**Background**

A builder of car-body lines hangs robots from overhead beams so that the floor stays free for conveyors and fixtures. It needs a ceiling-mounted six-axis robot arm for handling panels and carrying spot-welding guns. The robot arrives folded in a reusable shipping stand, is raised from below, and is bolted up before the stand is taken away. The builder's cabinet holds the drives and the controller.

**Goals**

- Carry 130 kg, with its centre of mass up to 200 mm in front of the tool face and 100 mm off the tool axis.
- Bring the wrist centre 2,300 mm out from the first axis, and 2,700 mm below the mounting face.
- Swivel at least 160° each way.
- Turn the three main axes at 110°/s and the wrist axes at 150°/s or more.
- Return to a taught point within 0.5 mm.
- Hold any position, loaded, when power fails.
- Let a crashed wrist be exchanged at one joint, without opening the drives behind it.

**Constraints**

- 150 robots a year.
- Overhead plate: eight M20 threads at (±275, ±325) and (±325, ±275) mm from the first axis.
- Tool face: six M10 on a 125 mm circle (ISO 9409-1). Existing guns also need six M10 and two 10 mm dowel holes on a 92 mm circle, and a 63 mm recess.
- Supply: 200 V three-phase servo power. The tool needs 24 V signals and air at 6 bar.
- A mechanical stop must end the swivel from full speed with full load.
- Grease from the overhead joint must not drip on the work.
- Indoors, 0 to 40 °C, with dust and oil mist.
- Packed in its stand: at most 2,500 x 1,700 x 2,500 mm and 2,000 kg, with crane lifting points.
- The maker has machining, sheet-metal, welding, painting and assembly shops, and buys castings, forgings, mouldings, gears, drives, electronics and heat treatment.

## Design

## What the load asks of each axis

The worst pose is the arm stretched out forward. With the upper link 76° forward of plumb and the forearm level, the load's centre is 1.067 + 1.227 + 0.437 = 2.73 m from the shoulder axis. That makes 130 x 9.81 x 2.73 = 3,480 N m. The links add about 4,350 N m by estimate, so the shoulder holds about 7,800 N m.

At the elbow the load takes 1,275 N x 1.66 m = 2,120 N m and the 75 kg wrist about 900. The forearm, nearly balanced by motors behind the elbow, adds about 80 by estimate.

## Four choices that fix the layout

| Question | Alternative at the brief's limits | Chosen |
|---|---|---|
| Shoulder's gravity load | Counterweight at 0.6 m: 4,350 / (9.81 x 0.6) = 740 kg, which takes the packed mass to about 2,470 kg | No balancer; a 221:1 reducer on the axis |
| Place of the wrist motors | At the wrist, 31.5 kg moves 1.59 m forward: 490 N m more on an elbow with about 40 to spare | Behind the elbow, driving three concentric shafts |
| Swivel stop | Fixed 40 mm post with a 90 mm crush tube each side, at 294 mm radius: only ±155° | The same tubes on a sliding block: ±180° |
| Cables past the first axis | Outside loop at 400 mm radius: 2.2 m to pay out over 320° | Through the axis, in a 98 mm bore |

The shoulder lies 775 mm below the ceiling and 285 mm out. The arm is 1,100 mm long, and the forearm 1,225 mm with a 75 mm offset. Straight down, the wrist centre is 775 + 1,100 + 1,227 = 3,102 mm below the plate. Level, it is 285 + 1,067 + 1,227 = 2,579 mm out.

## Drives against loads

Rated torque is the lesser of motor x ratio x 0.8 and the reducer's own rating.

| Axis | Motor and ratio | Static need, N m | Rated / peak, N m | Speed |
|---|---|---|---|---|
| Swivel | 4.5 kW, 150:1 | none | 3,420 / 8,540 | 130°/s |
| Shoulder | 7.5 kW, 221:1 | 7,800 | 8,000 / 12,900 | 130°/s |
| Elbow | 4.5 kW, 171:1 | 3,100 | 3,136 / 7,840 | 130°/s |
| Roll | 1.8 kW, 99:1 | 590 | 760 / 1,900 | 215°/s |
| Bend | 1.8 kW, 112:1 | 590 | 784 / 1,960 | 180°/s |
| Twist | 1.8 kW, 71:1 | 130 | 412 / 1,030 | 300°/s |

At 2.58 m, 0.01° of play is already 0.45 mm, so all six reducers are bought cycloidal units with their own pairs of main bearings. Every motor has a brake. The shoulder's holds 60 x 221 = 13,260 N m at the joint.

## Hanging from the neck

The hollow middle of the first reducer belongs to the cables, so its motor hangs beside the axis and drives a 32:130 gear pair. The tilting moment that arm and load put on the neck is about 7,800 + 627 kg x 9.81 x 0.285 = 9,600 N m. Of the sixteen M12 screws on a 250 mm circle, the most loaded takes 4 x 9,600 / (16 x 0.25) = 9.6 kN and 0.8 kN of the hanging weight, which is 123 MPa in the thread. At the shoulder's peak torque the moment is about 14,650 N m and the screw's share of it 14.7 kN. The screws are of class 12.9, and the usual preload for that, about 70 kN each, keeps the joint closed. A 735 mm disc with a raised rim lies under the neck seal and catches what it loses.

A block in that disc pushes the stop's slider along a 40 mm rod. About 2° past 180° a 48 x 3 mm steel tube meets the base and folds. By estimate it folds at 150 kN over 67 mm, 10 kJ, against 8.3 kJ in the loaded arm at full speed.

## Shoulder fork, forearm and wrist

The lower arm is a fork. Its left cheek bolts to the reducer, and its right cheek runs on a 180 mm bearing carried by the housing's side wall.

The forearm tube is 150 mm outside and 122 inside. Its root sees about 2,260 N m, and 2,260,000 / 186,000 mm³ = 12 MPa. In iron with the same walls it would weigh at least 16 kg more and put 16 x 9.81 x 0.6 = 94 N m on the elbow, which has about 40 to spare. So it is aluminium.

Inside run a 56 mm tube for roll, a 36 mm tube for bend and an 18 mm bar for twist, on sealed bearings in one another. The two inner ones end in splined sleeves. The wrist's stubs slide out of these once eight M10 screws are undone.

## Pieces, materials and processes at 150 a year

| Family | Material | Process | What it asks of the shape |
|---|---|---|---|
| Base, swivel housing, lower arm, wrist body, tilting head | Ductile iron | Sand cast in core packages, milled | 3 mm stock on machined faces |
| Drip pan | Ductile iron | Sand cast from a plain pattern | Draft, no undercuts |
| Elbow housing, gear cover, forearm, gear hood | Aluminium A356 | Sand cast, milled | Draft on the cover and forearm |
| Cable tube, support hub, cartridges, idler pin, nose cap, tool flange | Steel C45 | Turned | Both bearing seats of a cartridge ground in one holding |
| Motor plate; round cover | Steel S235; aluminium 6061-T6 | Turned from sawn discs | Round profiles |
| Shafts, stubs, sleeves, roll spline | 42CrMo4 | Bar and tube, seats ground | Splines on short pieces only |
| Swivel gear; stop rod and slider | 42CrMo4 | Turned and hobbed; turned, milled | Used at about 30 HRC as sold |
| Crush tubes | Normalised S235 | Turned from tube | Outside cut in one set-up, as the wall sets the force |
| Flat covers, connector plate, nose retainer | S235; hub cover 6061-T6 | Laser cut | Flat seats |
| Stop pad and facing | C45; NBR | Sawn; laser cut | Screw heads under the facing |
| Shims; harness bushes | DC01; EPDM | Laser cut | Flat blanks |
| Battery board | FR4 | Etched | Flat, four holes |
| Stand, brackets, strap, tie post | S235 | Sawn or laser cut; frames welded | Beams bolted on |

Motors, reducers, ball bearings, seals, bevel gears, the other spur gears, connectors, conduit and shackles are bought.

## Cables

Five keyed connectors and the tool's socket and air coupling sit on a plate at the back of the base. Loops behind it let the plate come 150 mm off with everything connected. Rubber bushes grip the harness above and below the first axis, so it twists over a drop of about 530 mm. A 54 mm conduit takes ten lines on to the elbow, where a wall keeps them from the turning shafts.

From the elbow the tool's cable and air hose run outside. They travel as a kit with the stand, each 3 m long, with four rubber-lined clips for the two threaded pads on the forearm. The shipping strap comes off its pad first. About 0.8 m lies along the forearm, and 2.2 m is a free loop past the wrist. From the front clips the edge of the tool face is at most 0.53 + 0.24 = 0.77 m away, and half a turn each of roll and twist winds up at most 3.14 x (0.18 + 0.11) = 0.91 m. That leaves about 0.5 m for the way to the gun's own socket. With the loop on, the controller holds roll and twist, which can turn ±360°, to ±180°. The kit weighs about 0.7 kg by estimate and puts 0.7 x 9.81 x 1.5 = 10 N m on the elbow, which has about 40 to spare.

## Assembly, shipping and service

The first reducer, disc and base go onto the swivel housing. The lower arm is hung on its support hub, and the shoulder reducer is brought to it through the drum. The elbow, forearm and shafts follow. The wrist is built on a bench and slid in after them, and the harness follows. Grease rooms have nipples and outlet plugs, but the gear hood has two plugs, and the roll reducer comes filled and sealed.

For shipping, the arm folds to 39.5° between its links. Brackets on the swivel housing rest on the stand's beams, so the base's mounting face is the highest point and stays free for bolting up.

## Check against the brief

- **130 kg at the stated offset:** to be tested. By estimate the shoulder has 2% in hand and the elbow 1%, so the links and the wrist must be weighed first, and lightened if they are over.
- **Reach:** met, 2,579 mm out for 2,300 and 3,102 mm down for 2,700.
- **Swivel:** met, ±180° for ±160°.
- **Speeds:** to be tested under load. Motor speeds and ratios allow 130°/s on the main axes and at least 180°/s at the wrist. The shoulder motor then runs at 4,790 of its 4,800 rpm, and lifting the full load at full reach would take 7,800 / (221 x 0.8) = 44 N m from it there, while its 48 N m is rated at 1,500 rpm. Before release its torque curve must show 44 N m at the 4,050 rpm of 110°/s, and its heating over a work cycle must be worked out; failing either, it needs a larger motor.
- **0.5 mm repeatability:** to be tested.
- **Holding without power:** met, each brake holds at least 1.7 times its axis's static need.
- **Swivel stop:** to be tested by crushing a tube of each lot. A motor that still pushes at its peak adds 8,540 x 0.067 / 0.294 = 1.9 kJ, and 10.2 kJ is more than the tube takes. So the overrun switch must be shown to cut the drive in time, or the tube must take more. Whether slider, rod and the disc's twelve M10 screws bear 150 kN at 294 mm radius isn't shown, and must be calculated. After a hit, tube and rod are renewed and the reducer is inspected.
- **Wrist exchange:** met, at one flange with eight M10 screws; the roll reducer behind it stays shut.
- **Mounting and tool face:** met, with eight 22 mm holes on the plate's pattern, six M10 on 125 mm, six M10 and two 10 mm holes on 92 mm, and a 63 mm recess.
- **Supply:** met as far as the elbow. From there to the tool it is open until the kit is drawn. Its loop is long enough if the gun's socket lies within 0.5 m of the tool face's edge, which the builder must tell us, and how it swings past the wrist is to be tested with the gun on. Welding current is not carried.
- **Drips, dust, oil mist and 0 to 40 °C:** to be tested. Only the neck has a pan; the other joints rely on seals.
- **Packed size and mass:** met, about 2,180 x 1,470 x 2,110 mm and 1,730 kg by estimate, of 2,500 x 1,700 x 2,500 mm and 2,000 kg, with four shackles.

Trade-offs that remain:

- The shoulder's forward buffer takes about 290 J, not a full-speed hit. Its rear end, the elbow and the wrist axes are limited only by the controller, which must also keep the folded wrist off the disc. If the controller fails, the loaded arm can wreck itself above the line, so before release shoulder and elbow must get stops at both ends that end a full-speed swing with full load. They may cost travel and some of the shoulder's 2% in hand, but must leave room for the shipping pose, which lies 7° from the shoulder's rear end and 9.5° from the elbow's folded end. This need is missed. The energy at each end, what the castings and reducers bear in such a hit, and a place for crush tubes that the moving links clear have still to be worked out, and the model lacks these stops. It also lacks the kit with the tool's cable, air hose and clips.
- The conduit bends to about 90 mm radius at the shoulder's forward end. This stays open: conduit of this size usually needs a larger radius where it moves, so unless its maker and the cables' maker allow 90 mm, the clamp must move or the run get longer.
- Three thick places in the swivel housing need ultrasonic testing on the first casting.

design.py (build123d, millimetres) builds the pieces and their assembly, and ends with product, the parts list, where each made piece names the folder of its shop programs. Its other words: bodies: what moves as one, the first standing still; joins: how the copies of a body hold; joints: a tree, each at 0 in the pose drawn; stops: copies that meet at the end of a range; couples: gears, screws, belts and cables; followers: pushed along until they touch; cables: drawn only; order: each copy with the way it comes from, and how far; show: about six seconds of the product at work; stands: false if it is held, hung or bolted down; mounted: what a wall, door or bench holds; pushed: stays until it is moved on; yearly: how many are made in a year; spec: the ratings, loads, sizes and flows of such a product; drives: what moves each axis; tools: tool points with their payload. Part 1 of 6:

FILE: design.py
"""Ceiling-hung six-axis robot for 130 kg, folded in its shipping stand."""

import math
from functools import cache
from typing import NamedTuple

from build123d import *


ADD, CUT, KEEP = Mode.ADD, Mode.SUBTRACT, Mode.INTERSECT
ALONG_X, ALONG_Y, ALONG_Z = Plane.YZ, Plane.ZX, Plane.XY


def polar(radius, angle):
    return radius * math.cos(math.radians(angle)), radius * math.sin(math.radians(angle))


def ring(circle, count, start=0):
    return tuple(polar(circle / 2, start + 360 * k / count) for k in range(count))


def corners(width, height):
    return tuple((a * width / 2, b * height / 2) for a, b in ((1, 1), (-1, 1), (-1, -1), (1, -1)))


def clusters(rows, count, start=0):
    """Groups of screws round an axis; rows are (radius, angles within a group)."""
    return tuple(polar(r, start + 360 * k / count + a) for k in range(count) for r, angles in rows for a in angles)


def beside(plane, x, y):
    return Plane(plane.from_local_coords((x, y, 0)), plane.x_dir, plane.z_dir)


class Bolts(NamedTuple):
    """A set of screws. Their heads bear at the level head of the plane, on the side way; the thread begins grip further in."""
    name: str
    on: Plane
    spots: tuple
    size: int
    length: float
    head: float
    way: int
    grip: float
    sunk: float = 0  # depth of the counterbore or spot face


class Holes(NamedTuple):
    """Plain or tapped holes from the level mouth to the level end; a pitch makes them threads."""
    on: Plane
    spots: tuple
    d: float
    mouth: float
    end: float
    pitch: float = 0
    blind: bool = False


class Seat(NamedTuple):
    """A machined round face or bore: all within d, and outside inner, is taken off from mouth down to floor."""
    on: Plane
    d: float
    floor: float
    mouth: float
    lead: float = 0  # lead-in chamfer
    inner: float = 0


class Pad(NamedTuple):
    """A machined flat about the plane's origin, taken off from mouth down to floor."""
    on: Plane
    width: float
    height: float
    floor: float
    mouth: float


class Dowel(NamedTuple):
    """A diamond pin that clocks a joint. Its shank is pressed into the link, which lies on the side way of the level face.
    Its head is relieved toward the axis and away from it, so that only the spigot centres the joint.
    The head is smaller than the shank, so the mating face shuts the pin into its blind hole."""
    name: str
    d: int
    length: int
    on: Plane
    spot: tuple
    face: float
    way: int

    @property
    def deep(self):
        return self.length / 2


class Key(NamedTuple):
    """A round-ended parallel key of DIN 6885, and the nominal size of its shaft."""
    shaft: int
    width: int
    sunk: float
    proud: float
    length: int


class Motor(NamedTuple):
    name: str
    frame: float
    flange: float
    pilot: float
    circle: float
    bolt: int
    key: Key
    seal: tuple
    shaft_length: float
    end_screw: int
    stack: float
    brake: float
    encoder: float
    socket: float
    grams: int


class Reducer(NamedTuple):
    """Levels run from the back of the case (0) to the output face (length). It bears the rated torque all day, and 2.5 times that to start and stop."""
    name: str
    body: float
    flange: float
    flange_from: float
    flange_to: float
    case_end: float
    length: float
    carrier: float
    face: float
    hub: float
    o_ring: float
    ratio: float
    rated: int
    grams: int


class Gear(NamedTuple):
    module: float
    teeth: int
    width: float


# Standards
PITCH = {3: 0.5, 4: 0.7, 5: 0.8, 6: 1, 8: 1.25, 10: 1.5, 12: 1.75, 16: 2}  # ISO 261
CLEARANCE = {3: 3.4, 4: 4.5, 5: 5.5, 6: 6.6, 8: 9, 10: 11, 12: 13.5, 16: 17.5}  # ISO 273
CAP_HEAD = {3: (5.5, 2.5), 4: (7, 3), 5: (8.5, 4), 6: (10, 5), 8: (13, 6), 10: (16, 8), 12: (18, 10), 16: (24, 14)}  # ISO 4762: head, key
COUNTERBORE = {4: 8, 5: 10, 6: 12, 8: 14, 10: 18, 12: 20}
LOW_KEY, SMALL_KEY = (8, 2.5, 2.5), (5, 3, 2)  # DIN 6885-3 for tubes, DIN 6885-1: width, sunk, proud
LARGE_DOWEL, CASE_DOWEL, WRIST_DOWEL, SMALL_DOWEL = ("Carrier dowel", 12, 24), ("Case dowel", 10, 20), ("Wrist dowel", 8, 16), ("Small dowel", 6, 16)
DOWEL_STEP, DOWEL_HEAD, DOWEL_LAND = 2, 0.03, 1 / 6  # a head's hole is so much smaller than the shank's, and the head so much under that; the share of it which each of its two lands is wide
BEARINGS = {"61828": (140, 175, 18), "61836": (180, 225, 22), "6010": (50, 80, 16), "6911": (55, 80, 13), "6910": (50, 72, 12), "6907": (35, 55, 10), "6807": (35, 47, 7),
            "6006": (30, 55, 13), "6803": (17, 26, 5), "6302": (15, 42, 13), "6002": (15, 32, 9), "6201": (12, 32, 10)}  # ISO 15
NECK_SEAL, TUBE_SEAL, SHAFT_SEAL, ROLL_SEAL = (350, 380, 16), (110, 130, 12), (50, 72, 8), (56, 72, 8)  # DIN 3760
BEND_SEAL, COVER_SEAL, BEND_STUB_SEAL, TWIST_STUB_SEAL = (36, 47, 7), (48, 62, 8), (35, 55, 8), (17, 26, 6)
NECK_LEAD, SEAL_TRACK = 5.5, 0.15  # DIN 3760: the lead-in for the largest seal; what a ground h11 track is under its nominal size
SHIM = 0.5  # one lies under the flange of each cartridge of the wrist; it is picked in steps of 0.05, from 0.1 to 1, to set the mesh of its bevel gears
STOCK, LEAD, SEAT_LEAD = 3, 0.8, 0.4  # machining allowance; lead-in chamfer, and that of a bore in a thin tube
PLAY, WIDE_PLAY = 0.06, 0.25  # what a spigot is under its bore; the two largest
# Bearings have their catalogue sizes. Of each, the ring that turns against its load is pressed and the other slides, so that its clearance is kept
RING_FIT, SEAT_FIT, LARGE_SEAT_FIT, RING_PLAY = 0.012, 0.02, 0.04, 0.02  # a k5 shaft is so much over its ring, an N7 seat so much under; a G6 seat or g6 shaft is so free
SLIDING_FIT, END_PLAY = 0.04, 0.1  # play of a part that slides into place; of a pair of bearings along their shaft
CORD, THIN_CORD, CORD_GROOVE = 3, 1.5, (4 / 3, 0.8)  # O-ring cords; the width and the depth of a groove, in cords
O_RING_GROOVE = tuple(CORD * share for share in CORD_GROOVE)
BACKLASH = 0.04  # of the module, off each gear's teeth


def gauge(on, angle, level, radius):
    """A reamed hole for the mastering gauge, sunk toward the plane's normal. The two of an axis, one in each link, stand in line in the shipping pose"""
    out = on.from_local_coords(polar(1, angle)) - on.origin
    return Holes(Plane(on.from_local_coords((0, 0, level)), on.z_dir, out), ((0, 0),), 6, radius, radius - 7, 0, True)


# Axes
MOUNT_HEIGHT, SHOULDER_DROP, SHOULDER_OUT = 2110, 775, 285
ARM_LENGTH, FOREARM_LENGTH, FLANGE_OUT = 1100, 1225, 225
ELBOW_OFFSET = 75  # the forearm's line passes under the elbow axis
SWIVEL, ARM_DROP, FOREARM_DROP, ROLL, FLANGE_LEAN = 3, 37, 2.5, -3, 1  # the shipping pose
SHOULDER = beside(ALONG_X, -SHOULDER_OUT, 0)  # in the swivel housing, whose origin is on the first axis at the shoulder's height
ELBOW = beside(ALONG_X, ARM_LENGTH, 0)  # in the lower arm, whose origin is on the shoulder axis
SHAFTS = beside(ALONG_Y, -ELBOW_OFFSET, 0)  # in the elbow housing, whose origin is on the elbow axis

# Bought drives. The reducers are of the RV kind, built to order for the arm
MAIN_MOTOR = Motor("AC servo motor 200 V 4.5 kW, 28.4 N m at 1500 rpm, wound for 3800 rpm, with oil seal, 24 V brake of 43 N m and absolute encoder",
                   180, 18, 114.3, 200, 12, Key(35, 10, 5, 3, 40), (40, 55, 7), 67, 10, 150, 65, 40, 44, 24000)
SHOULDER_MOTOR = MAIN_MOTOR._replace(name="AC servo motor 200 V 7.5 kW, 48 N m at 1500 rpm, wound for 4800 rpm, with oil seal, 24 V brake of 60 N m and absolute encoder", stack=194, brake=44, grams=35000)
WRIST_MOTOR = Motor("AC servo motor 200 V 1.8 kW, 11.5 N m at 1500 rpm, wound for 4200 rpm, with oil seal, 24 V brake of 19 N m and absolute encoder",
                    130, 12, 110, 145, 8, Key(22, 6, 3.5, 2.5, 32), (30, 47, 7), 58, 6, 130, 50, 35, 38, 10500)
COLLAR, PILOT_HEIGHT = 18, 4  # on every motor: the shaft's shoulder and the pilot stand so far off the flange
S_REDUCER = Reducer("hollow cycloidal reducer 460 mm 37:1", 400, 460, 50, 80, 112, 125, 340, 330, 150, 200, 37, 3920, 88000)
L_REDUCER = Reducer("cycloidal reducer 396 mm 221:1, rated 8000 N m", 362, 396, 10, 38, 154, 178, 318, 300, 50, 165, 221, 8000, 112000)
U_REDUCER = Reducer("cycloidal reducer 325 mm 171:1", 284, 325, 18, 43, 112, 125, 250, 250, 50, 130, 171, 3136, 44000)
R_REDUCER = Reducer("hollow cycloidal reducer 200 mm 58:1, sealed and filled with grease", 170, 200, 6, 82, 82, 101, 148, 150, 68, 100, 58, 760, 15000)
B_REDUCER = Reducer("cycloidal reducer 230 mm 67:1", 182, 230, 14, 38, 60, 70, 160, 160, 30, 100, 67, 784, 12000)
T_REDUCER = Reducer("cycloidal reducer 156 mm 71:1", 150, 156, 4, 14, 56, 67, 128, 150, 15, 70, 71, 412, 7000)
ENCODER_SOCKET, SOCKET_HEIGHT, TERMINAL_BOX = 28, 14, 20
PLUGS = {ENCODER_SOCKET: (43, 48), WRIST_MOTOR.socket: (52, 60), MAIN_MOTOR.socket: (55, 68)}  # rise and reach of the angle plug for a socket

# The harness: ten lines run on to the elbow as one packed trunk, and the four of S and L lie beside it as far as the deck
POWER_CABLES, ENCODER_CABLE, USER_LINE = (12, 15, 12, 9, 9, 9), 7, 8  # power in the order S, L, U, R, B, T; the tool's signal cable and its air hose
TRUNK_RING, TRUNK_SIZE = ring(24, 9), 33
LAY = [((20, -16), (8, -22)), ((27, 0), (19, 13)), ((0, 0), TRUNK_RING[7]), TRUNK_RING[3:5], TRUNK_RING[::8], TRUNK_RING[5:7]]  # each motor's power and encoder cable: across, up
USER_LAY = TRUNK_RING[1:3]
BASE_BUSH, DUCT_BUSH, BUSH_THICK, BUSH_SQUEEZE = 60, 48, 10, 2  # rubber blocks that grip it at both ends of the first axis, and how far their saddles draw them down
BUSH_SHIFT, SADDLE_STRIP, SADDLE_FOOT = 9, (16, 3), 13  # the trunk lies so far beside the middle of the base's block; a saddle's strip; its screws stand so far off the block

# Base: origin in the middle of the mounting face
PLATE = 52
LOBE = [(60, -303, 200), (210, -368, 40), (305, -368, 35), (357, -322, 35), (357, -215, 40), (296, -70, 160)]
BOWL = [(640, -PLATE + 4), (640, -PLATE), (486, -PLATE, 40), (478, -104, 14), (374, -140, 6), (366, -148)]
NECK, NECK_TOP, NECK_LAND, NECK_FLOOR, CARRIER_FACE, RECESS = 350, -148, -189, -245, -280, 4
BASE_ROOM = [(0, 10), (410, 10), (404, -88, 20), (312, -126, 20), (306, NECK_FLOOR + STOCK, 6), (160, NECK_FLOOR + STOCK), (160, -300), (0, -300)]
GROOVE_WIDTH, GROOVE_DEPTH, GROOVE_SLOPE = 46, 18, 0.25
DATUM_PAD = (250, 305, 24, 4)  # two on the left lobes and one on the right rear: from, to, height, proud
BOX_WIDTH, BOX_FRONT, BOX_END, BOX_UNDER, BOX_CLEAR, BOX_WALL = 420, 125, 381, -218, 440, 14
BOX_FLOOR, BOX_CEILING, BOX_ROUND = -126, -44, BOX_CLEAR + 2 * BOX_WALL + 30  # the room of the harness's loops lies outside that diameter
BOX_STEP, BOX_BACK, BOX_CHIN = 362, 525, (392, 420)  # the box's wider rear part, and the slope of its underside: from, to
FOOT_HOLES = Holes(ALONG_Z, corners(550, 650) + corners(650, 550), 22, 0, -PLATE)  # for M20
JACK_HOLES = Holes(ALONG_Z, corners(470, 650) + corners(650, 470), 12, 0, -PLATE, 1.75)
DOWEL_HOLES = Holes(ALONG_Z, corners(480, 480), 12.5, 0, -PLATE)  # pilots: they are reamed on site, together with the gantry's plate
ZERO_TICK = (4, 1.5, -170, -184)  # on the neck, over the pan's lug: width, proud, from, to
# The first axis's stop. A block in the pan pushes a slider along a rod under the connector box. 2 degrees past 180 each way a steel tube on the slider
# meets the box's cheek; it folds, and so stops the loaded arm and its gearing from full speed. The slider's top runs under a milled roof, which keeps it from turning
STOP_LINE, STOP_ROD, STOP_PLAY, STOP_SPAN, STOP_ROOF = beside(ALONG_X, 294, -188), 40, 0.2, 360, -142
SLIDER, SLIDER_GAP = (84, 64), 0.3  # length, width; its play under the roof
SLIDER_DOG, DOG_DROP = [(18, -18, 4), (18, 7, 150), (13.5, 26, 2)], 59  # its crowned flank; how far it hangs under the rod's axis
CRUSH_TUBE, CRUSH_BEVEL = (48, 3, 90), (45, 8)  # outside, wall, free length; the bevelled end, where the first fold begins
CRUSH_SEAT, CRUSH_FIT = (CRUSH_TUBE[0], 5), 0.05  # its seat in the slider, and how tight it is there
SLIDER_O_RING = (39, 25)  # two in its bore keep the grease in and drag on the rod, so that it stays where the block leaves it: bore, from its middle
SLIDER_TRAVEL = (STOP_SPAN - SLIDER[0]) / 2 - CRUSH_TUBE[2]
KEEPER, KEEPER_FACE = (17, 45, 6), BOX_WIDTH / 2 - 2  # a DIN 6340 washer on each end of the rod meets the cheek's spot face, and holds the rod against the slider's drag
ROD_END, ROD_LEAD = KEEPER_FACE + STOP_PLAY, 4  # the lead-in takes it through the slider's O-rings
KEEPER_BOLTS = tuple(Bolts(name, STOP_LINE, ((0, 0),), 16, 30, way * (ROD_END + KEEPER[2]), way, KEEPER[2]) for name, way in (("Right keeper screw", 1), ("Left keeper screw", -1)))
SWITCH_AT, SWITCH_LENGTH, SWITCH_GAP = (0, 318), 35, 1  # the overrun switch looks down on the slider, and loses it just past 180 degrees
SWITCH_HOLE = Holes(ALONG_Z, (SWITCH_AT,), 12, STOP_ROOF, BOX_FLOOR, 1)
PANEL = beside(ALONG_Y, -101, -37)  # connector plate
PANEL_SIZE, PANEL_THICK, PANEL_RIM = (146, 444), 4, 16
INLET_PITCH, INLET_SIZE, INLET_SCREWS, INLET_CUTOUT, INLET_LEVERS = 72, (113, 43), (103, 32), (86, 35), (140, 56)  # bulkhead housings of size 16B, and their size over the locking levers
*INLETS, USER_PLACE = (INLET_PITCH * (2.5 - k) for k in range(6))  # S, L, U, the wrist, the encoders; the tool's lines
USER_AT, USER_THREADS, USER_DEPTH = ((-22, USER_PLACE), (22, USER_PLACE)), (20, 16), 14  # the tool's signal socket and air coupling
EARTH_PAD, EARTH_FACE, LUG_LENGTH, TOOTHED_WASHER = beside(ALONG_Y, -100, -205), BOX_STEP + BOX_WALL + STOCK, 14, 0.7  # inside the box, faced and left bare
HATCH, HATCH_FACE, HATCH_SIZE, HATCH_OPENING = beside(ALONG_Z, -130, 469), -176, (232, 86), (204, 58)  # under the box; it carries the battery and its board
BOARD_AT, BOARD_SIZE, BOARD_LIFT, BOARD_THICK, BOARD_SOCKET, BOARD_SCREWS = 48, (50, 100), 8, 1.6, 36, corners(40, 90)
BATTERY_AT, BATTERY_SIZE = -55, (60, 34, 18)
NECK_BOLTS = Bolts("Neck screw", ALONG_Z, ring(250, 16), 12, 60, NECK_FLOOR, 1, NECK_FLOOR - CARRIER_FACE)
PANEL_BOLTS = Bolts("Connector plate screw", PANEL, corners(*(v - PANEL_RIM for v in PANEL_SIZE)) + corners(PANEL_SIZE[0] - PANEL_RIM, 2 * INLET_PITCH), 6, 16, BOX_BACK + PANEL_THICK, 1, PANEL_THICK)
INLET_BOLTS = Bolts("Inlet screw", PANEL, tuple((a, b + y) for y in INLETS for a, b in corners(*INLET_SCREWS)), 4, 10, BOX_BACK + PANEL_THICK + 5, 1, 5)
HATCH_BOLTS = Bolts("Hatch screw", HATCH, corners(216, 72), 5, 12, HATCH_FACE - PANEL_THICK, -1, PANEL_THICK)
BOARD_BOLTS = Bolts("Board screw", HATCH, tuple((b + BOARD_AT, a) for a, b in BOARD_SCREWS), 3, 6, HATCH_FACE + BOARD_LIFT + BOARD_THICK, 1, BOARD_THICK)
BATTERY_BOLTS = Bolts("Battery screw", HATCH, ((BATTERY_AT - 37, 0), (BATTERY_AT + 37, 0)), 4, 8, HATCH_FACE + 4, 1, 4)
EARTH_BOLTS = Bolts("Earth screw", EARTH_PAD, ((0, 0),), 6, 12, EARTH_FACE + TOOTHED_WASHER + 1, 1, TOOTHED_WASHER + 1)
SITE_EARTH_BOLTS = Bolts("Site earth screw", ALONG_X, ((318, -70),), 6, 12, BOX_WIDTH / 2 + TOOTHED_WASHER, 1, TOOTHED_WASHER)
WINDOW_FLOOR = -100  # the harness's way out of the connector box
HARNESS_LEVEL = WINDOW_FLOOR + BASE_BUSH / 2
HARNESS_BOLTS = Bolts("Harness clamp screw", beside(ALONG_Z, -BUSH_SHIFT, 191), ring(BASE_BUSH + 2 * SADDLE_FOOT, 2), 6, 16, WINDOW_FLOOR + SADDLE_STRIP[1], 1, SADDLE_STRIP[1])
S_CARRIER_DOWEL = Dowel(*LARGE_DOWEL, ALONG_Z, polar(145, 11.25), CARRIER_FACE, 1)
BASE_TOP_CUTS = (Pad(ALONG_Z, 760, 800, 0, STOCK), Seat(ALONG_Z, 280, NECK_FLOOR, NECK_FLOOR + STOCK))
BASE_NECK_CUTS = (Seat(ALONG_Z, NECK + 12, CARRIER_FACE - RECESS, CARRIER_FACE - RECESS - STOCK),
                  Seat(ALONG_Z, NECK + 46, NECK_LAND, CARRIER_FACE - RECESS, NECK_LEAD, NECK),
                  Seat(ALONG_Z, S_REDUCER.face + PLAY, CARRIER_FACE, CARRIER_FACE - RECESS, LEAD))
STOP_TRACK = Pad(beside(ALONG_Z, 0, STOP_LINE.origin.Y), 320, 82, STOP_ROOF, STOP_ROOF - STOCK)
BASE_BOX_CUTS = (STOP_TRACK, Pad(HATCH, *(v + 22 for v in HATCH_SIZE), HATCH_FACE, HATCH_FACE - STOCK))
ROD_SEATS = tuple((Seat(STOP_LINE, KEEPER[1] + 2, way * KEEPER_FACE, way * BOX_WIDTH / 2),
                   Seat(STOP_LINE, STOP_ROD + STOP_PLAY, way * (STOP_SPAN / 2 - 1), way * KEEPER_FACE, LEAD)) for way in (1, -1))
BASE_BACK_CUTS = (Pad(PANEL, PANEL_SIZE[0] + 24, PANEL_SIZE[1] + 24, BOX_BACK, BOX_BACK + STOCK), Seat(EARTH_PAD, 30, EARTH_FACE, EARTH_FACE + STOCK))

# Swivel housing
COLUMN, COLUMN_SIDE, COLUMN_FOOT, COLUMN_TOP, COLUMN_WALL = 570, (272, 170), 265, 483, 18
CROWN, CROWN_BORE, CROWN_MOUTH, CROWN_TOP = 540, 480, 486, 503
POCKET = (252, 112, 298, 432)  # floor radius, width, from, to
DECK_LEFT, DECK_RIGHT, DECK_FRONT, DECK_BACK, DECK_UNDER, DECK_TOP, DECK_WALL = -120, 342, -390, 160, 211, 287, 15
MARK_PAD, MARK_STEP = (-45, 35, -345, -300, 14), 9
COLUMN_BOSS, COLUMN_RIB = (28, 10, 423, 465), (12, 5)  # on the column's flat: width, proud, from, to; the rib from it up to the pan
COLUMN_BLEND, WALL_BEAD = 10, (22, 80)  # radius at the column's foot; a bead across the right wall's front, over the octagon: diameter, level
DRUM, DRUM_LEFT, DRUM_RIGHT, DRUM_LIP = 410, -125, 52, 42
STOP_LUG = [(-380, 250), (-396, 250, 6), (-500, 143, 5), (-500, 126, 3), (-470, 76), (-380, 76)]
LUG_LEFT, LUG_RIGHT = -46, 46
STOP_FACE = Plane((-2, -485, 101), (1, 0, 0), (0, -5, -3))
STOP_SIZE, STOP_FACING = (70, 46, 8), 6  # a steel pad with a rubber facing
WALL_INSIDE, WALL_NECK, OCTAGON = 298, 284, 240
DUCT = (-75, 145, 137)  # cable duct under the deck: front, back, floor
CUP, CUP_FLOOR = 180, 90
SADDLE = [(150, DECK_TOP, 10), (200, DECK_TOP, 20), (480, 180, 15), (480, -95, 15), (170, -95, 15), (150, 130, 20)]  # carries the brackets
SADDLE_HALF, SADDLE_CHEEK, SADDLE_WALL, SADDLE_WAIST, SADDLE_WEB = 358, 30, 14, 300, -30
BRACKET_AT = 285  # the middle of each bracket's four screws
FEED_RIB, FEED_RIB_SLOPE = (70, 40), (26, 105)  # inside the saddle and between those screws, it feeds each cheek from a riser on top: width, thickness; from, to
S_PINION, S_GEAR = Gear(3, 32, 36), Gear(3, 130, 30)
S_MOTOR_ANGLE = 195
S_MOTOR = beside(ALONG_Z, *polar(S_GEAR.module * (S_GEAR.teeth + S_PINION.teeth) / 2, S_MOTOR_ANGLE))
SHELF, SHELF_TOP, S_MOTOR_FACE = 190, 305, 265
CHAMBER_FLOOR, HUB_BOSS, HUB_SEAT, S_GEAR_LEVEL, S_GEAR_BORE = 281, 297, 279, 300, 120
# The cable tube stands in the floor of the first axis's grease room and rises through the reducer. Its seal lies in the carrier's face, over the grease, and goes on last
TUBE_BORE, TUBE_FLANGE, TUBE_SPIGOT, TUBE_FOOT, TUBE_TRACK, TUBE_TOP = 98, (160, 5), (130, 15), 267, 470, 503
TUBE_O_RING = (124, -8)  # on its spigot: bore, level
S_FACE = SHOULDER_DROP + CARRIER_FACE
S_BACK = S_FACE - S_REDUCER.length
LEDGE, LEDGE_UNDER = S_BACK + S_REDUCER.flange_from, 376
L_FACE = 74
L_BACK = L_FACE - L_REDUCER.length
L_LEDGE = L_BACK + L_REDUCER.flange_to
L_MOTOR_FACE, L_PLATE_WALL, L_PLATE_RIM, L_PLATE_HUB = -123, 16, 20, 358  # the motor plate fits over the back of the reducer, and shares its screws
L_PLATE_SEAT = L_BACK + L_REDUCER.flange_from
SUPPORT_FLANGE, SUPPORT_BORE, SUPPORT_SEAT = 216, 150, 326
SIDE = beside(ALONG_X, -135, 216)
SIDE_SIZE, SIDE_WINDOW, SIDE_THICK = (496, 138), (460, 98), 4
FEED_POST_AT, FEED_POST_WIDTH = -230, 90  # across that window, behind the cover, it feeds the right wall from a riser on the deck
OUTLET = (-184, 18)  # the conduit's place on the side cover
HUB_COVER_THICK = 12
ELBOW_SCREWS, ELBOW_FLANGE, ELBOW_OUT, ELBOW_LEG, CONDUIT = (44, 74), 7, 40, 78, 54  # conduit, nominal 48
S_CASE_BOLTS = Bolts("Swivel reducer screw", ALONG_Z, ring(432, 16), 12, 55, S_BACK + S_REDUCER.flange_to, 1, 30)
S_GEAR_BOLTS = Bolts("Swivel gear screw", ALONG_Z, ring(215, 6), 8, 35, 9, -1, S_GEAR.width - 9, 9)  # from the gear's underside
PAN_BOLTS = Bolts("Pan screw", ALONG_Z, ring(510, 12, 15), 10, 40, CROWN_TOP + 20, 1, 20)
S_MOTOR_BOLTS = Bolts("Swivel motor screw", S_MOTOR, ring(MAIN_MOTOR.circle, 4, 45), 12, 35, S_MOTOR_FACE - MAIN_MOTOR.flange, -1, MAIN_MOTOR.flange)
TUBE_BOLTS = Bolts("Cable tube screw", ALONG_Z, ring(146, 4, 45), 5, 12, TUBE_FOOT + TUBE_FLANGE[1], 1, TUBE_FLANGE[1])
L_CASE_CIRCLE = 378
L_CASE_BOLTS = Bolts("Shoulder reducer screw", SHOULDER, ring(L_CASE_CIRCLE, 24), 10, 70, L_PLATE_SEAT - L_PLATE_RIM, -1, L_LEDGE - L_PLATE_SEAT + L_PLATE_RIM)
L_MOTOR_BOLTS = S_MOTOR_BOLTS._replace(name="Shoulder motor screw", on=SHOULDER, head=L_MOTOR_FACE - MAIN_MOTOR.flange)
SUPPORT_BOLTS = Bolts("Support hub screw", SHOULDER, ring(199, 8), 6, 20, SUPPORT_SEAT + 8, 1, 8)
HUB_COVER_BOLTS = Bolts("Hub cover screw", SHOULDER, ring(238, 8, 22.5), 6, 16, DECK_RIGHT + 5, 1, 5, HUB_COVER_THICK - 5)
SIDE_BOLTS = Bolts("Side cover screw", SIDE, corners(478, 120) + corners(200, 120), 6, 16, DECK_RIGHT + SIDE_THICK, 1, SIDE_THICK)
OUTLET_BOLTS = Bolts("Upper elbow screw", beside(SIDE, *OUTLET), corners(*ELBOW_SCREWS[::-1]), 5, 12, DECK_RIGHT + SIDE_THICK + ELBOW_FLANGE, 1, ELBOW_FLANGE)
STOP_BOLTS = Bolts("Stop pad screw", STOP_FACE, ((-20, 0), (20, 0)), 5, 12, 2.8, 1, 2.8, STOP_SIZE[2] - 2.8)  # under the facing
BRACKET_BOLTS = tuple(Bolts(name, beside(ALONG_X, BRACKET_AT, -22), corners(100, 90), 16, 35, way * (SADDLE_HALF + 15), way, 15)
                      for name, way in (("Right bracket screw", 1), ("Left bracket screw", -1)))
S_GLANDS = Holes(ALONG_Z, ((-85, 107), (-45, 112)), 20, DUCT[2], DUCT[2] + DECK_WALL, 1.5)
L_POWER_GLAND = Holes(ALONG_X, ((-168, 249),), 25, DECK_LEFT, DECK_LEFT + DECK_WALL, 1.5)
L_ENCODER_GLAND = L_POWER_GLAND._replace(spots=((-225, 247),), d=20)
TRUNK_ANGLE, DUCT_FLOOR = 27, DUCT[2] + DECK_WALL  # the trunk's way from the first axis through the duct
DUCT_BOLTS = Bolts("Duct clamp screw", Plane((*polar(104, TRUNK_ANGLE), 0), (*polar(1, TRUNK_ANGLE - 90), 0), (0, 0, 1)), ring(DUCT_BUSH + 2 * SADDLE_FOOT, 2), 6, 25, DUCT[2], -1, DECK_WALL)
S_CASE_DOWEL = Dowel(*CASE_DOWEL, ALONG_Z, polar(216, 11.25), LEDGE, -1)
L_CASE_DOWEL = Dowel(*CASE_DOWEL, SHOULDER, polar(L_CASE_CIRCLE / 2, 7.5), L_LEDGE, 1)
L_GAUGE_ANGLE = 215
DRUM_GAUGE = gauge(SHOULDER, L_GAUGE_ANGLE, 4, DRUM / 2)
S_GREASE = Holes(ALONG_X, ((0, 345),), 10, COLUMN_SIDE[0], COLUMN_SIDE[0] - COLUMN_WALL, 1)
HEAD_TOP_CUTS = (Seat(ALONG_Z, CROWN + 10, CROWN_TOP, CROWN_TOP + STOCK), Seat(ALONG_Z, CROWN_BORE, CROWN_MOUTH, CROWN_TOP, LEAD), Seat(ALONG_Z, S_REDUCER.flange + 4, LEDGE, LEDGE + STOCK),
                 Seat(ALONG_Z, S_REDUCER.body + PLAY, LEDGE_UNDER - 2, LEDGE, LEAD), Seat(ALONG_Z, 206, HUB_BOSS, HUB_BOSS + STOCK),
                 Seat(ALONG_Z, BEARINGS["61828"][1] + RING_PLAY, HUB_SEAT, HUB_BOSS, LEAD), Seat(ALONG_Z, TUBE_FLANGE[0] + 2, TUBE_FOOT, HUB_SEAT),
                 Seat(ALONG_Z, TUBE_SPIGOT[0], TUBE_FOOT - TUBE_SPIGOT[1] - 1, TUBE_FOOT, 2 * LEAD))
HEAD_UNDER_CUTS = (Pad(beside(S_MOTOR, -6, 0), SHELF + 8, SHELF + 8, S_MOTOR_FACE, S_MOTOR_FACE - STOCK), Seat(S_MOTOR, MAIN_MOTOR.pilot + PLAY, HUB_BOSS + 2, S_MOTOR_FACE, LEAD))
SADDLE_PAD = beside(ALONG_X, 325, -22)
SADDLE_PAD_SIZE = (280, 140)
HEAD_LEFT_CUTS = (Pad(SADDLE_PAD, *(v + 22 for v in SADDLE_PAD_SIZE), -SADDLE_HALF, -SADDLE_HALF - STOCK), Seat(SHOULDER, DRUM + 4, DRUM_LEFT, DRUM_LEFT - STOCK),
                  Seat(SHOULDER, L_REDUCER.flange + 1, L_LEDGE, DRUM_LEFT, LEAD), Seat(SHOULDER, L_REDUCER.body + PLAY, DRUM_RIGHT + 1, L_LEDGE, LEAD))
HEAD_RIGHT_CUTS = (Pad(SADDLE_PAD, *(v + 22 for v in SADDLE_PAD_SIZE), SADDLE_HALF, SADDLE_HALF + STOCK), Pad(SIDE, SIDE_SIZE[0] + 22, SIDE_SIZE[1] + 22, DECK_RIGHT, DECK_RIGHT + STOCK),
                   Seat(SHOULDER, 280, DECK_RIGHT, DECK_RIGHT + STOCK), Seat(SHOULDER, SUPPORT_FLANGE + 2, SUPPORT_SEAT, DECK_RIGHT),
                   Seat(SHOULDER, BEARINGS["61836"][0] + 4, WALL_INSIDE - 1, SUPPORT_SEAT, LEAD))

# Drip pan: the wide disc; origin in the middle of its underside
PAN, PAN_HEIGHT, PAN_FLOOR, PAN_RIM, PAN_HUB, PAN_HUB_TOP, PAN_SPIGOT = 735, 50, 14, 12, 400, 78, 5
PAN_PARTING = 6
PAN_LUG = (42, 212)  # zero mark: width, radius
PAN_BLOCK, PAN_APRON = (40, 272, 346), 22  # inside the rim, for the stop's slider: width, and the radii of its milled flanks; the top of the thick floor round it
BLOCK_FLANKS = tuple(Pad(beside(ALONG_Z, way * (PAN_BLOCK[0] / 2 + 12), 6 - sum(PAN_BLOCK[1:]) / 2), 24, PAN_BLOCK[2] - PAN_BLOCK[1] + 12, PAN_APRON + 1, PAN_HEIGHT) for way in (1, -1))
S_VENT = Holes(ALONG_Z, ((-218, 0),), 10, PAN_FLOOR, -STOCK, 1)
PAN_UNDER_CUTS = (Seat(ALONG_Z, CROWN_BORE + 14, -PAN_SPIGOT, -PAN_SPIGOT - STOCK), Seat(ALONG_Z, PAN + 16, 0, -PAN_SPIGOT, LEAD, CROWN_BORE - WIDE_PLAY))
PAN_RIM_CUTS = (Seat(ALONG_Z, PAN + 16, PAN_HEIGHT, PAN_HEIGHT + STOCK, 0, 2 * PAN_BLOCK[1] - 8), Seat(ALONG_Z, PAN + 46, -0.5, PAN_HEIGHT, LEAD, PAN))
PAN_HUB_CUTS = (Seat(ALONG_Z, PAN_HUB + 40, PAN_HUB_TOP, PAN_HUB_TOP + STOCK), Seat(ALONG_Z, 540, 20, 20 + STOCK, 0, 464),
                Seat(ALONG_Z, NECK_SEAL[1], PAN_HUB_TOP - NECK_SEAL[2], PAN_HUB_TOP, LEAD), Seat(ALONG_Z, NECK + 4, -STOCK - 0.5, PAN_HUB_TOP - NECK_SEAL[2]))

# Lower arm: y runs to the elbow
FORK, FORK_LEFT, CHEEK_INSIDE, RING_INSIDE, FORK_RIGHT, FORK_CHIN, SLOT_FLOOR, SLOT_END = 344, 60, 105, 227, 272, (26, -200), -166, 165
ARM_INSIDE, ARM_OUTSIDE, ARM_WALL, ELBOW_BOSS, ELBOW_CUP = 222, 352, 12, 370, 336
# y, left, right, under, top, lower chamfer across and up, upper chamfer across and down
ARM_ROWS = [(FORK_CHIN[0], FORK_LEFT - 2, FORK_RIGHT, FORK_CHIN[1], 170, 14, 14, 14, 14), (100, FORK_LEFT - 2, FORK_RIGHT + 4, FORK_CHIN[1], 166, 14, 16, 16, 20),
            (265, FORK_LEFT - 2, ARM_OUTSIDE, FORK_CHIN[1], 155, 34, 85, 78, 150), (470, 150, ARM_OUTSIDE, -176, 146, 30, 60, 50, 90),
            (640, ARM_INSIDE, ARM_OUTSIDE, -166, 140, 20, 30, 25, 35), (1040, ARM_INSIDE, ARM_OUTSIDE, -140, 140, 14, 14, 14, 14)]
SLOT_LIP = -34  # the slot's floor begins with a blunt edge
ARM_RIBS, ARM_RIB = ((285, 82, 275, -202), (705, 236, 320, -166)), 14  # low ribs across the underside: y, left, right, crest; their width
BOSS_LUG = (275, 245, 268, 30, 6)  # on the rim of the elbow boss: angle, left, right, width, proud
RING_MOUTH, RING_STEP, SUPPORT_LEVEL = 280, 254, 232
# 2 degrees past the end of travel a polyurethane buffer on a lug of the arm meets the stop pad, face to face. Its levels run from that face into the lug
L_STOP, BUFFER_SIZE, BUFFER_PLATE = -131, (80, 50, 55), 8
BUFFER = Plane(Rot(ARM_DROP - L_STOP, 0, 0) * Pos(0, SHOULDER_OUT, 0) * STOP_FACE.offset(STOP_SIZE[2] + STOP_FACING).location)
BUFFER_SEAT = BUFFER_SIZE[2] + BUFFER_PLATE
BUFFER_BOLTS = Bolts("Buffer screw", BUFFER, ((-22, 0), (22, 0)), 8, 20, BUFFER_SIZE[2], -1, BUFFER_PLATE, BUFFER_SIZE[2])
LUG_PLANE = Plane(BUFFER.from_local_coords((0, 0, BUFFER_SEAT)), BUFFER.x_dir, -BUFFER.y_dir)  # x across the arm, y back from the buffer's seat
ARM_LUG, ARM_LUG_WIDTH, LUG_WEB = [(-44, 0, 4), (-44, 30, 8), (62, 74, 8), (92, 74, 4), (72, 0, 4)], 64, (-15, 95, 16)  # a web crosses the hollow behind it: from, to, thickness
U_FACE = 322
U_BACK = U_FACE - U_REDUCER.length
L_OUT_ROWS, U_OUT_ROWS, CLUSTER_TURN = ((122, (-16.5, -5.5, 5.5, 16.5)), (98, (-13, 0, 13))), ((106, (-19.5, -6.5, 6.5, 19.5)), (82, (-8, 8))), ARM_DROP
CHEEK_SEAT = Seat(ALONG_X, 270, CHEEK_INSIDE - 2, CHEEK_INSIDE)  # a shallow seat for the screws, faced through the ring's bore
CHEEK_BOLTS = Bolts("Cheek screw", ALONG_X, clusters(L_OUT_ROWS, 3, CLUSTER_TURN), 12, 55, CHEEK_SEAT.floor, 1, CHEEK_SEAT.floor - L_FACE)
BOSS_BOLTS = Bolts("Elbow boss screw", ELBOW, clusters(U_OUT_ROWS, 3), 12, 55, ARM_OUTSIDE + 2, 1, ARM_OUTSIDE + 2 - U_FACE)
CLAMP_AT, CLAMP_OUT, CLAMP_FOOT = (340, -72), 52, (36, 104, 6)
CLAMP_BOLTS = Bolts("Clamp screw", beside(ALONG_X, *CLAMP_AT), ((0, -44), (0, 44)), 6, 16, ARM_OUTSIDE + 8, 1, 6)
U_GREASE = Holes(ELBOW, ((0, 0),), 10, ARM_OUTSIDE + 2, U_FACE, 1)
L_GREASE = Holes(Plane((85, 0, 0), (1, 0, 0), (0, *polar(1, 232))), ((0, 0),), 10, FORK / 2 - 5, FORK / 2 - 17, 1, True)
L_CARRIER_DOWEL = Dowel(*LARGE_DOWEL, ALONG_X, polar(110, CLUSTER_TURN + 60), L_FACE, 1)
U_CARRIER_DOWEL = Dowel(*LARGE_DOWEL, ELBOW, polar(100, 60), U_FACE, 1)
U_GAUGE_ANGLE = 60
ARM_GAUGES = (gauge(ALONG_X, L_GAUGE_ANGLE + ARM_DROP, 82, FORK / 2 + 1.5), gauge(ELBOW, U_GAUGE_ANGLE + ARM_DROP + FOREARM_DROP, 240, ELBOW_BOSS / 2))
ARM_LEFT_CUTS = (Seat(ALONG_X, 330, FORK_LEFT, FORK_LEFT - STOCK), Seat(ALONG_X, L_REDUCER.face + PLAY, L_FACE, FORK_LEFT, LEAD),
                 Seat(ELBOW, 300, U_FACE - RECESS, U_FACE - RECESS - STOCK), Seat(ELBOW, U_REDUCER.face + PLAY, U_FACE, U_FACE - RECESS, LEAD))
ARM_RIGHT_CUTS = (Seat(ELBOW, 270, ARM_OUTSIDE + 2, ARM_OUTSIDE + 2 + STOCK), Pad(CLAMP_BOLTS.on, 62, 128, ARM_OUTSIDE + 2, ARM_OUTSIDE + 2 + STOCK),
                  Seat(ALONG_X, RING_MOUTH, RING_STEP, FORK_RIGHT + 26), Seat(ALONG_X, BEARINGS["61836"][1] - LARGE_SEAT_FIT, SUPPORT_LEVEL, RING_STEP, LEAD))

# Elbow housing: the forearm leaves toward -y
CASING_LEFT, CASING_RIGHT, CASING_WALL, CASING_DRUM, CASING_DRUM_LEFT, MOTOR_BOSS = -55, 215, 16, 345, 135, 26
CASING_SIDE = [(-290, -205, 15), (-290, 55, 30), (-120, 122, 30), (135, 122, 20), (135, -175, 20), (-120, -232, 30)]
CASING_FRONT = [(-200, 200, 12), (-200, -112, 6), (-163, -112, 4), (-163, -172, 8), (-90, -204, 30), (80, -204, 4), (80, -234, 6), (184, -234, 6), (188, -204, 4),
                (CASING_RIGHT, -204, 4), (CASING_RIGHT, -82, 6), (140, -78, 10), (104, 116, 30), (-100, 140, 20), (-125, 200, 12)]
FRONT_WALL, ROOT_FACE, ROOT_BOSS, ROOT_SPIGOT = (-298, -272), -305, 272, 130
VISOR, VISOR_LEFT = [(-333, 100, 3), (-333, 120, 3), (-300, 205, 3), (-274, 205, 3), (-274, 100, 3)], -285
STRUT, STRUT_RIGHT = [(-280, -85, 5), (-280, 10, 20), (-160, 60, 5), (-160, -85, 5)], 205
INLET_BOX, INLET_BOX_END = [(-282, -232, 10), (-282, -175, 6), (-245, -128, 8), (-178, -128, 10), (-178, -232, 10)], 356
INLET = beside(ALONG_X, -228, -182)
INLET_FLOOR = -210  # level through the inlet box and its root
CASING_POCKETS = (([(-260, -66, 8), (-260, -2, 8), (-178, 32, 8), (-178, -66, 8)], STRUT_RIGHT - CASING_WALL),  # core out the strut and the inlet box
                  ([(-258, INLET_FLOOR, 8), (-258, -172, 8), (-234, -118, 8), (-160, -102, 8), (-160, INLET_FLOOR, 8)], CASING_RIGHT - CASING_WALL),
                  ([(-257, INLET_FLOOR, 8), (-257, -166, 8), (-238, -142, 8), (-192, -142, 8), (-192, INLET_FLOOR, 8)], INLET_BOX_END - 22))
INLET_BORE, INLET_BUSH = 48, (54, 16)  # the conduit's elbow squeezes a rubber bush onto the trunk: diameter and depth of its seat
PARTITION, TUNNEL = (52, 62), (62, 84)  # a wall, and a tube round the elbow's input shaft, keep the harness from all that turns
FEED_PAD = 40  # the reducer's bore is cast so much smaller, so that the risers on its rim feed the floor
GEAR_CASE, GEAR_CASE_FRONT, GEAR_CASE_FLOOR, GEAR_CASE_FACE, GEAR_CASE_WALL = (228, 424), 130, 148, 215, 18
WRIST_PINION, WRIST_GEAR = Gear(2.5, 40, 18), Gear(2.5, 68, 18)
MOTOR_SPREAD = WRIST_GEAR.module * (WRIST_GEAR.teeth + WRIST_PINION.teeth) / 2
R_MOTOR, B_MOTOR = beside(SHAFTS, 0, MOTOR_SPREAD), beside(SHAFTS, 0, -MOTOR_SPREAD)
SIDE_MOTOR_FACE, T_MOTOR_FACE, TOWER = 231, 331, 126
R_GEAR_LEVEL, B_GEAR_LEVEL, PINION_LENGTH, REAR_SEAT, COVER_SEAT = 171, 195, 42, 137, 228
REAR_FACE, TOWER_FLOOR = REAR_SEAT + BEARINGS["6911"][2], COVER_SEAT + BEARINGS["6907"][2]
U_BEARING_LEVEL, COUPLING = 177, (40, 240, 312)
# The harness's room is open above and below. The lid carries the grommet and the tool's two fittings, which are wired before it goes on
LID, LID_FACE, LID_SIZE, LID_OPENING, LID_THICK = beside(ALONG_Z, 90, -10), 124, (86, 230), (56, 196), 4
HAND_HOLE, HAND_HOLE_FACE, HAND_HOLE_SIZE, HAND_HOLE_OPENING = beside(ALONG_Z, 90, -135), -236, (86, 160), (56, 126)
LID_TOP, HARNESS_EXIT, GROMMET = LID_FACE + LID_THICK, (90, 50), (48, TRUNK_SIZE, 62)  # hole, bore, flange
USER_OUTLETS = tuple(Holes(ALONG_Z, (spot,), d, LID_TOP, LID_FACE, 1.5) for spot, d in zip(((78, -90), (102, -52)), USER_THREADS))
LID_BOLTS = Bolts("Lid screw", LID, corners(72, 212) + ((36, 0), (-36, 0)), 5, 12, LID_TOP, 1, LID_THICK)
HAND_HOLE_BOLTS = Bolts("Hand hole screw", HAND_HOLE, corners(72, 142), 5, 12, HAND_HOLE_FACE - LID_THICK, -1, LID_THICK)

LID_PAD, HAND_HOLE_PAD = (Pad(on, size[0] + 2, size[1] + 2, face, face + way * STOCK) for on, size, face, way in ((LID, LID_SIZE, LID_FACE, 1), (HAND_HOLE, HAND_HOLE_SIZE, HAND_HOLE_FACE, -1)))
U_CASE_BOLTS = Bolts("Elbow reducer screw", ALONG_X, ring(304, 16, 11.25), 12, 55, U_BACK + U_REDUCER.flange_to, 1, 25)
U_MOTOR_BOLTS = S_MOTOR_BOLTS._replace(name="Elbow motor screw", on=ALONG_X, length=40, head=CASING_LEFT - MAIN_MOTOR.flange)
ROOT_BOLTS = Bolts("Forearm screw", SHAFTS, ring(216, 12, 15), 10, 40, ROOT_FACE - 20, -1, 20)
GEAR_COVER_BOLTS = Bolts("Gear cover screw", SHAFTS, corners(210, 90) + corners(210, 270) + corners(150, 398), 6, 30, SIDE_MOTOR_FACE, 1, SIDE_MOTOR_FACE - GEAR_CASE_FACE)
WRIST_MOTOR_BOLTS = tuple(Bolts(name, on, ring(WRIST_MOTOR.circle, 4, 45), 8, 25, face + WRIST_MOTOR.flange, 1, WRIST_MOTOR.flange) for name, on, face in (
    ("Roll motor screw", R_MOTOR, SIDE_MOTOR_FACE), ("Bend motor screw", B_MOTOR, SIDE_MOTOR_FACE), ("Twist motor screw", SHAFTS, T_MOTOR_FACE)))
INLET_ELBOW_BOLTS = OUTLET_BOLTS._replace(name="Lower elbow screw", on=INLET, spots=corners(*ELBOW_SCREWS), length=16, head=INLET_BOX_END + ELBOW_FLANGE)
RETAINER_BOLTS = Bolts("Retainer screw", SHAFTS, ring(94, 3), 6, 12, REAR_FACE + 3, 1, 3)  # their washers overlap the roll shaft's bearing
COVER_RETAINER_BOLTS = RETAINER_BOLTS._replace(name="Cover retainer screw", spots=ring(69, 3), head=TOWER_FLOOR + 3)  # and the bend shaft's
TOWER_HOLE = Holes(beside(ALONG_Z, 0, 255), ((0, 0),), 12, -ELBOW_OFFSET - TOWER / 2 - 2.5, -ELBOW_OFFSET - 44)  # a drain, and the key's way to the coupling's screw
U_CASE_DOWEL = Dowel(*CASE_DOWEL, ALONG_X, polar(152, 0), CASING_RIGHT, -1)
ROOT_DOWEL = Dowel(*WRIST_DOWEL, SHAFTS, polar(108, 0), ROOT_FACE, 1)
CASING_GAUGE = gauge(ALONG_X, U_GAUGE_ANGLE, CASING_RIGHT - 10, CASING_DRUM / 2)
U_VENT = Holes(ALONG_Z, ((U_BACK - 4, 0),), 10, CASING_DRUM / 2 + 0.5, CASING_DRUM / 2 - 11.5, 1, True)
GEAR_GREASE = Holes(SHAFTS, ((82, 80), (-82, -80)), 10, SIDE_MOTOR_FACE, GEAR_CASE_FACE, 1)
CASING_RIGHT_CUTS = (Pad(INLET, 130, 130, INLET_BOX_END, INLET_BOX_END + STOCK), Seat(INLET, INLET_BUSH[0], INLET_BOX_END - INLET_BUSH[1], INLET_BOX_END, LEAD),
                     Seat(ALONG_X, CASING_DRUM + 6, CASING_RIGHT, CASING_RIGHT + STOCK),
                     Seat(ALONG_X, U_REDUCER.body + PLAY, U_BACK - 2, CASING_RIGHT, LEAD), Seat(ALONG_X, BEARINGS["6010"][1] + RING_PLAY, U_BEARING_LEVEL, U_BACK - 2, LEAD),
                     Seat(ALONG_X, SHAFT_SEAL[1], U_BEARING_LEVEL - 10, U_BEARING_LEVEL, LEAD))
CASING_LEFT_CUTS = (Pad(ALONG_X, 208, 208, CASING_LEFT, CASING_LEFT - STOCK), Seat(ALONG_X, MAIN_MOTOR.pilot + PLAY, CASING_LEFT + 6, CASING_LEFT, LEAD))
CASING_FRONT_CUTS = (Seat(SHAFTS, ROOT_BOSS + 6, ROOT_FACE, ROOT_FACE - STOCK), Seat(SHAFTS, ROOT_SPIGOT, ROOT_FACE + 10, ROOT_FACE, LEAD))
CASING_BACK_CUTS = (Pad(SHAFTS, GEAR_CASE[0] + 10, GEAR_CASE[1] + 10, GEAR_CASE_FACE, GEAR_CASE_FACE + STOCK), Seat(SHAFTS, 116, REAR_FACE, REAR_FACE + STOCK),
                    Seat(SHAFTS, BEARINGS["6911"][1] + RING_PLAY, REAR_SEAT, REAR_FACE, LEAD), Seat(SHAFTS, ROLL_SEAL[1], REAR_SEAT - 10, REAR_SEAT, LEAD))
COVER_DOWEL_OUT = 105  # a round dowel locates the gear cover, and a diamond pin across the shafts from it only clocks it
COVER_DOWEL = Holes(SHAFTS, ((COVER_DOWEL_OUT, 0),), 8, GEAR_CASE_FACE, GEAR_CASE_FACE - 12, 0, True)
COVER_DIAMOND = Dowel(*WRIST_DOWEL, SHAFTS, (-COVER_DOWEL_OUT, 0), GEAR_CASE_FACE, -1)
GEAR_COVER_INNER_CUTS = (Pad(SHAFTS, GEAR_CASE[0] + 16, GEAR_CASE[1] + 16, GEAR_CASE_FACE, GEAR_CASE_FACE - STOCK), Seat(SHAFTS, COVER_SEAL[1], GEAR_CASE_FACE + COVER_SEAL[2], GEAR_CASE_FACE, LEAD),
                         Seat(SHAFTS, 50, COVER_SEAT + 1, GEAR_CASE_FACE + COVER_SEAL[2]), *(Seat(on, WRIST_MOTOR.pilot + PLAY, SIDE_MOTOR_FACE + STOCK + 1, GEAR_CASE_FACE) for on in (R_MOTOR, B_MOTOR)))
GEAR_COVER_OUTER_CUTS = (Pad(SHAFTS, 150, 150, T_MOTOR_FACE, T_MOTOR_FACE + STOCK), Seat(SHAFTS, WRIST_MOTOR.pilot + PLAY, T_MOTOR_FACE - 6, T_MOTOR_FACE, LEAD),
                         Seat(SHAFTS, 90, TOWER_FLOOR, TOWER_FLOOR + STOCK), Seat(SHAFTS, BEARINGS["6907"][1] + RING_PLAY, COVER_SEAT, TOWER_FLOOR, LEAD),
                         *(Pad(beside(SHAFTS, 0, way * 149), 250, 162, SIDE_MOTOR_FACE, SIDE_MOTOR_FACE + STOCK) for way in (1, -1)))

# Forearm, drawn in the elbow housing's frame
FOREARM_TUBE, FOREARM_BORE, FOREARM_FLANGE, FOREARM_END = 150, 122, 250, -905
FOREARM_PADS, FOREARM_PAD, PAD_TOP = (-545, -700), (84, 22), 79
STRAP_BOLTS = Bolts("Strap screw", beside(ALONG_Z, 0, FOREARM_PADS[0]), ((-31, 0), (31, 0)), 8, 20, PAD_TOP - ELBOW_OFFSET + 6, 1, 6)
SPARE_PAD_HOLES = Holes(beside(ALONG_Z, 0, FOREARM_PADS[1]), STRAP_BOLTS.spots, 8, PAD_TOP - ELBOW_OFFSET, PAD_TOP - ELBOW_OFFSET - 12, 1.25, True)
R_BACK = FOREARM_END + R_REDUCER.flange_from
R_HOLLOW = 48  # the way through the roll reducer for the two inner shafts
R_CASE_BOLTS = Bolts("Roll reducer screw", SHAFTS, ring(184, 16, 11.25), 8, 100, R_BACK - R_REDUCER.flange_to, -1, R_REDUCER.flange_to - R_REDUCER.flange_from)
R_CASE_DOWEL = Dowel(*SMALL_DOWEL, SHAFTS, polar(92, 0), FOREARM_END, 1)
DRUM_LUG, DRUM_LUG_AT = (6, 30, 50), FOREARM_END + 18  # on the right of the roll drum: proud, length, height
FOREARM_GAUGE = gauge(SHAFTS, 90, DRUM_LUG_AT, R_REDUCER.flange / 2 + DRUM_LUG[0])
FOREARM_ROOT_CUTS = (Seat(SHAFTS, ROOT_SPIGOT + 16, ROOT_FACE + 7, ROOT_FACE + 7 + STOCK + 3), Seat(SHAFTS, FOREARM_FLANGE + 10, ROOT_FACE, ROOT_FACE + 7, LEAD, ROOT_SPIGOT - PLAY))
FOREARM_END_CUTS = (Seat(SHAFTS, R_REDUCER.flange + 10, FOREARM_END, FOREARM_END - STOCK - 3), Seat(SHAFTS, R_REDUCER.body + PLAY, R_BACK + 1, FOREARM_END, LEAD))
FLANGE_BACK = Seat(SHAFTS, FOREARM_FLANGE + 4, ROOT_BOLTS.head, ROOT_BOLTS.head - 6, 0, 196)  # under the screws' heads
FOREARM_PAD_CUTS = tuple(Pad(beside(ALONG_Z, 0, y), 112, 46, PAD_TOP - ELBOW_OFFSET, PAD_TOP - ELBOW_OFFSET + STOCK) for y in FOREARM_PADS)
STRAP_THICK, STRAP_BEND, STRAP_FOOT, STRAP_WIDTH, STRAP_HEIGHT = 6, 6, (-56, 56, -22, 110), 64, 400
STRAP_LOCK_IN = 30
# For shipping, a screw ties the strap's top to a post on the lower arm
STRAP_EYE = Vector(FOREARM_PADS[0] + STRAP_FOOT[3] - STRAP_WIDTH / 2, PAD_TOP - ELBOW_OFFSET + STRAP_HEIGHT - STRAP_LOCK_IN).rotate(Axis.Z, ARM_DROP + FOREARM_DROP)
TIE, TIE_FACE, TIE_BOSS, TIE_POST, TIE_STUD = beside(ELBOW, STRAP_EYE.X, STRAP_EYE.Y), 150, (50, 42), 36, (16, 44)  # boss: diameter, depth; post across flats; stud: thread, length
TIE_BOLTS = Bolts("Tie screw", TIE, ((0, 0),), 12, 25, STRAP_FOOT[0], -1, STRAP_THICK)
TIE_SEAT, TIE_THREAD = Seat(TIE, TIE_BOSS[0] + 4, TIE_FACE, TIE_FACE - STOCK), Holes(TIE, ((0, 0),), TIE_STUD[0], TIE_FACE, TIE_FACE + TIE_STUD[1] / 2 + 4, PITCH[16], True)

# Wrist: origin where its three axes meet; the body's neck runs to +y, the head's flange is up
WRIST_NECK, WRIST_FLANGE, WRIST_FLANGE_FRONT, WRIST_CORE, WRIST_CHEEK, WRIST_BOSS = 86, 164, 200, 104, 170, 88
R_FACE = FOREARM_LENGTH + R_BACK - R_REDUCER.length
B_FACE, CHEEK_FACE, BOSS_FACE, NOSE, NOSE_SIZE, NOSE_BORE = -56, -42, 58, -56, 76, 46
B_BACK = B_FACE - B_REDUCER.length
CORE_STEP, NOSE_LEDGE = (112, -20), (-36, 43)  # the core is so wide from the cheek to that level; a ledge over the nose: front, top
NECK_BORE, NECK_SEAT, NECK_FLANGE, HUB_BEARING_LEVEL, RETAINER_THICK = 72, 106, (96, 213, 219.5), 37, 2  # the neck cartridge's flange: diameter, from, to
BIG_BEVEL, SMALL_BEVEL = Gear(2, 30, 9), Gear(2, 20, 8)
BEVEL_KEY, CROSS_KEY = Key(30, *LOW_KEY, 18), Key(15, *SMALL_KEY, 14)
BEVEL_HUBS = {BIG_BEVEL: (BEVEL_KEY, 44, 23, 44), SMALL_BEVEL: (CROSS_KEY, 27, 15, 34)}  # key, hub, and from the apex the toe and the back
BIG_BACK, SMALL_BACK = (BEVEL_HUBS[bevel][3] for bevel in (BIG_BEVEL, SMALL_BEVEL))
CROSS_GEAR, IDLER = Gear(2, 23, 12), Gear(2, 29, 12)  # a key passes the small gears to the screws of their cartridges
IDLER_HEIGHT = IDLER.module * (CROSS_GEAR.teeth + IDLER.teeth) / 2
UPPER = beside(ALONG_X, 0, 2 * IDLER_HEIGHT)
MIDDLE = beside(ALONG_X, 0, IDLER_HEIGHT)
YOKE_LEFT, YOKE_RING_FACE = B_BACK + B_REDUCER.flange_to, -72
YOKE_INSIDE, YOKE_RIGHT, YOKE_UNDER, YOKE_TOP, YOKE_WIDTH, YOKE_CHEEK, YOKE_BOSS = 61, 84, 122, 142, 150, 150, 66
CARTRIDGE, CARTRIDGE_FLANGE, CARTRIDGE_SEAT, CARTRIDGE_END, CROSS_GEAR_LEVEL = 50, 67, 75, 82, 87
T_BACK = YOKE_TOP - T_REDUCER.flange_from
T_FACE = T_BACK + T_REDUCER.length
T_SPIGOT, T_PLATE = 110, (168, YOKE_WIDTH)
GEAR_HOOD = [(YOKE_RIGHT, 0), (YOKE_RIGHT + 17, 1), (YOKE_RIGHT + 31, 22)]  # level, how far the outline has drawn in
HOOD_WALL, ROUND_COVER = 6, 28
NOSE_CAP = (66, 5, 42, 5)  # flange and boss: diameter, height
FLANGE_LIP, FLANGE_WAIST = 6, 158
TOOL_FLANGE, TOOL_RECESS, TOOL_RECESS_DEPTH = 160, 63, 8
TOOL_THREADS = Holes(ALONG_Z, ring(125, 6) + ring(92, 6, 30), 10, FLANGE_OUT, T_FACE, 1.5)
TOOL_DOWELS = Holes(ALONG_Z, ring(92, 2, 120), 10, FLANGE_OUT, T_FACE)
FLANGE_SEATS = tuple(Seat(beside(ALONG_Y, *spot), 100, WRIST_FLANGE_FRONT + 2, WRIST_FLANGE_FRONT - 6) for spot in ring(200, 4, 45))  # a spot face for each pair of screws
R_OUT_BOLTS = Bolts("Wrist body screw", ALONG_Y, clusters(((62, (-11, 11)),), 4, 45), 10, 45, FLANGE_SEATS[0].floor, -1, R_FACE - FLANGE_SEATS[0].floor)
B_OUT_BOLTS = Bolts("Bend output screw", ALONG_X, tuple(polar(70, a) for a in range(60, 301, 20)), 8, 30, CHEEK_FACE - 2, 1, CHEEK_FACE - 2 - B_FACE, 2)
B_OUT_ACCESS = Holes(ALONG_X, (polar(70, 47), polar(70, 133)), 14, YOKE_RIGHT, YOKE_INSIDE)  # under the hood; the head is swung to bring them over each screw
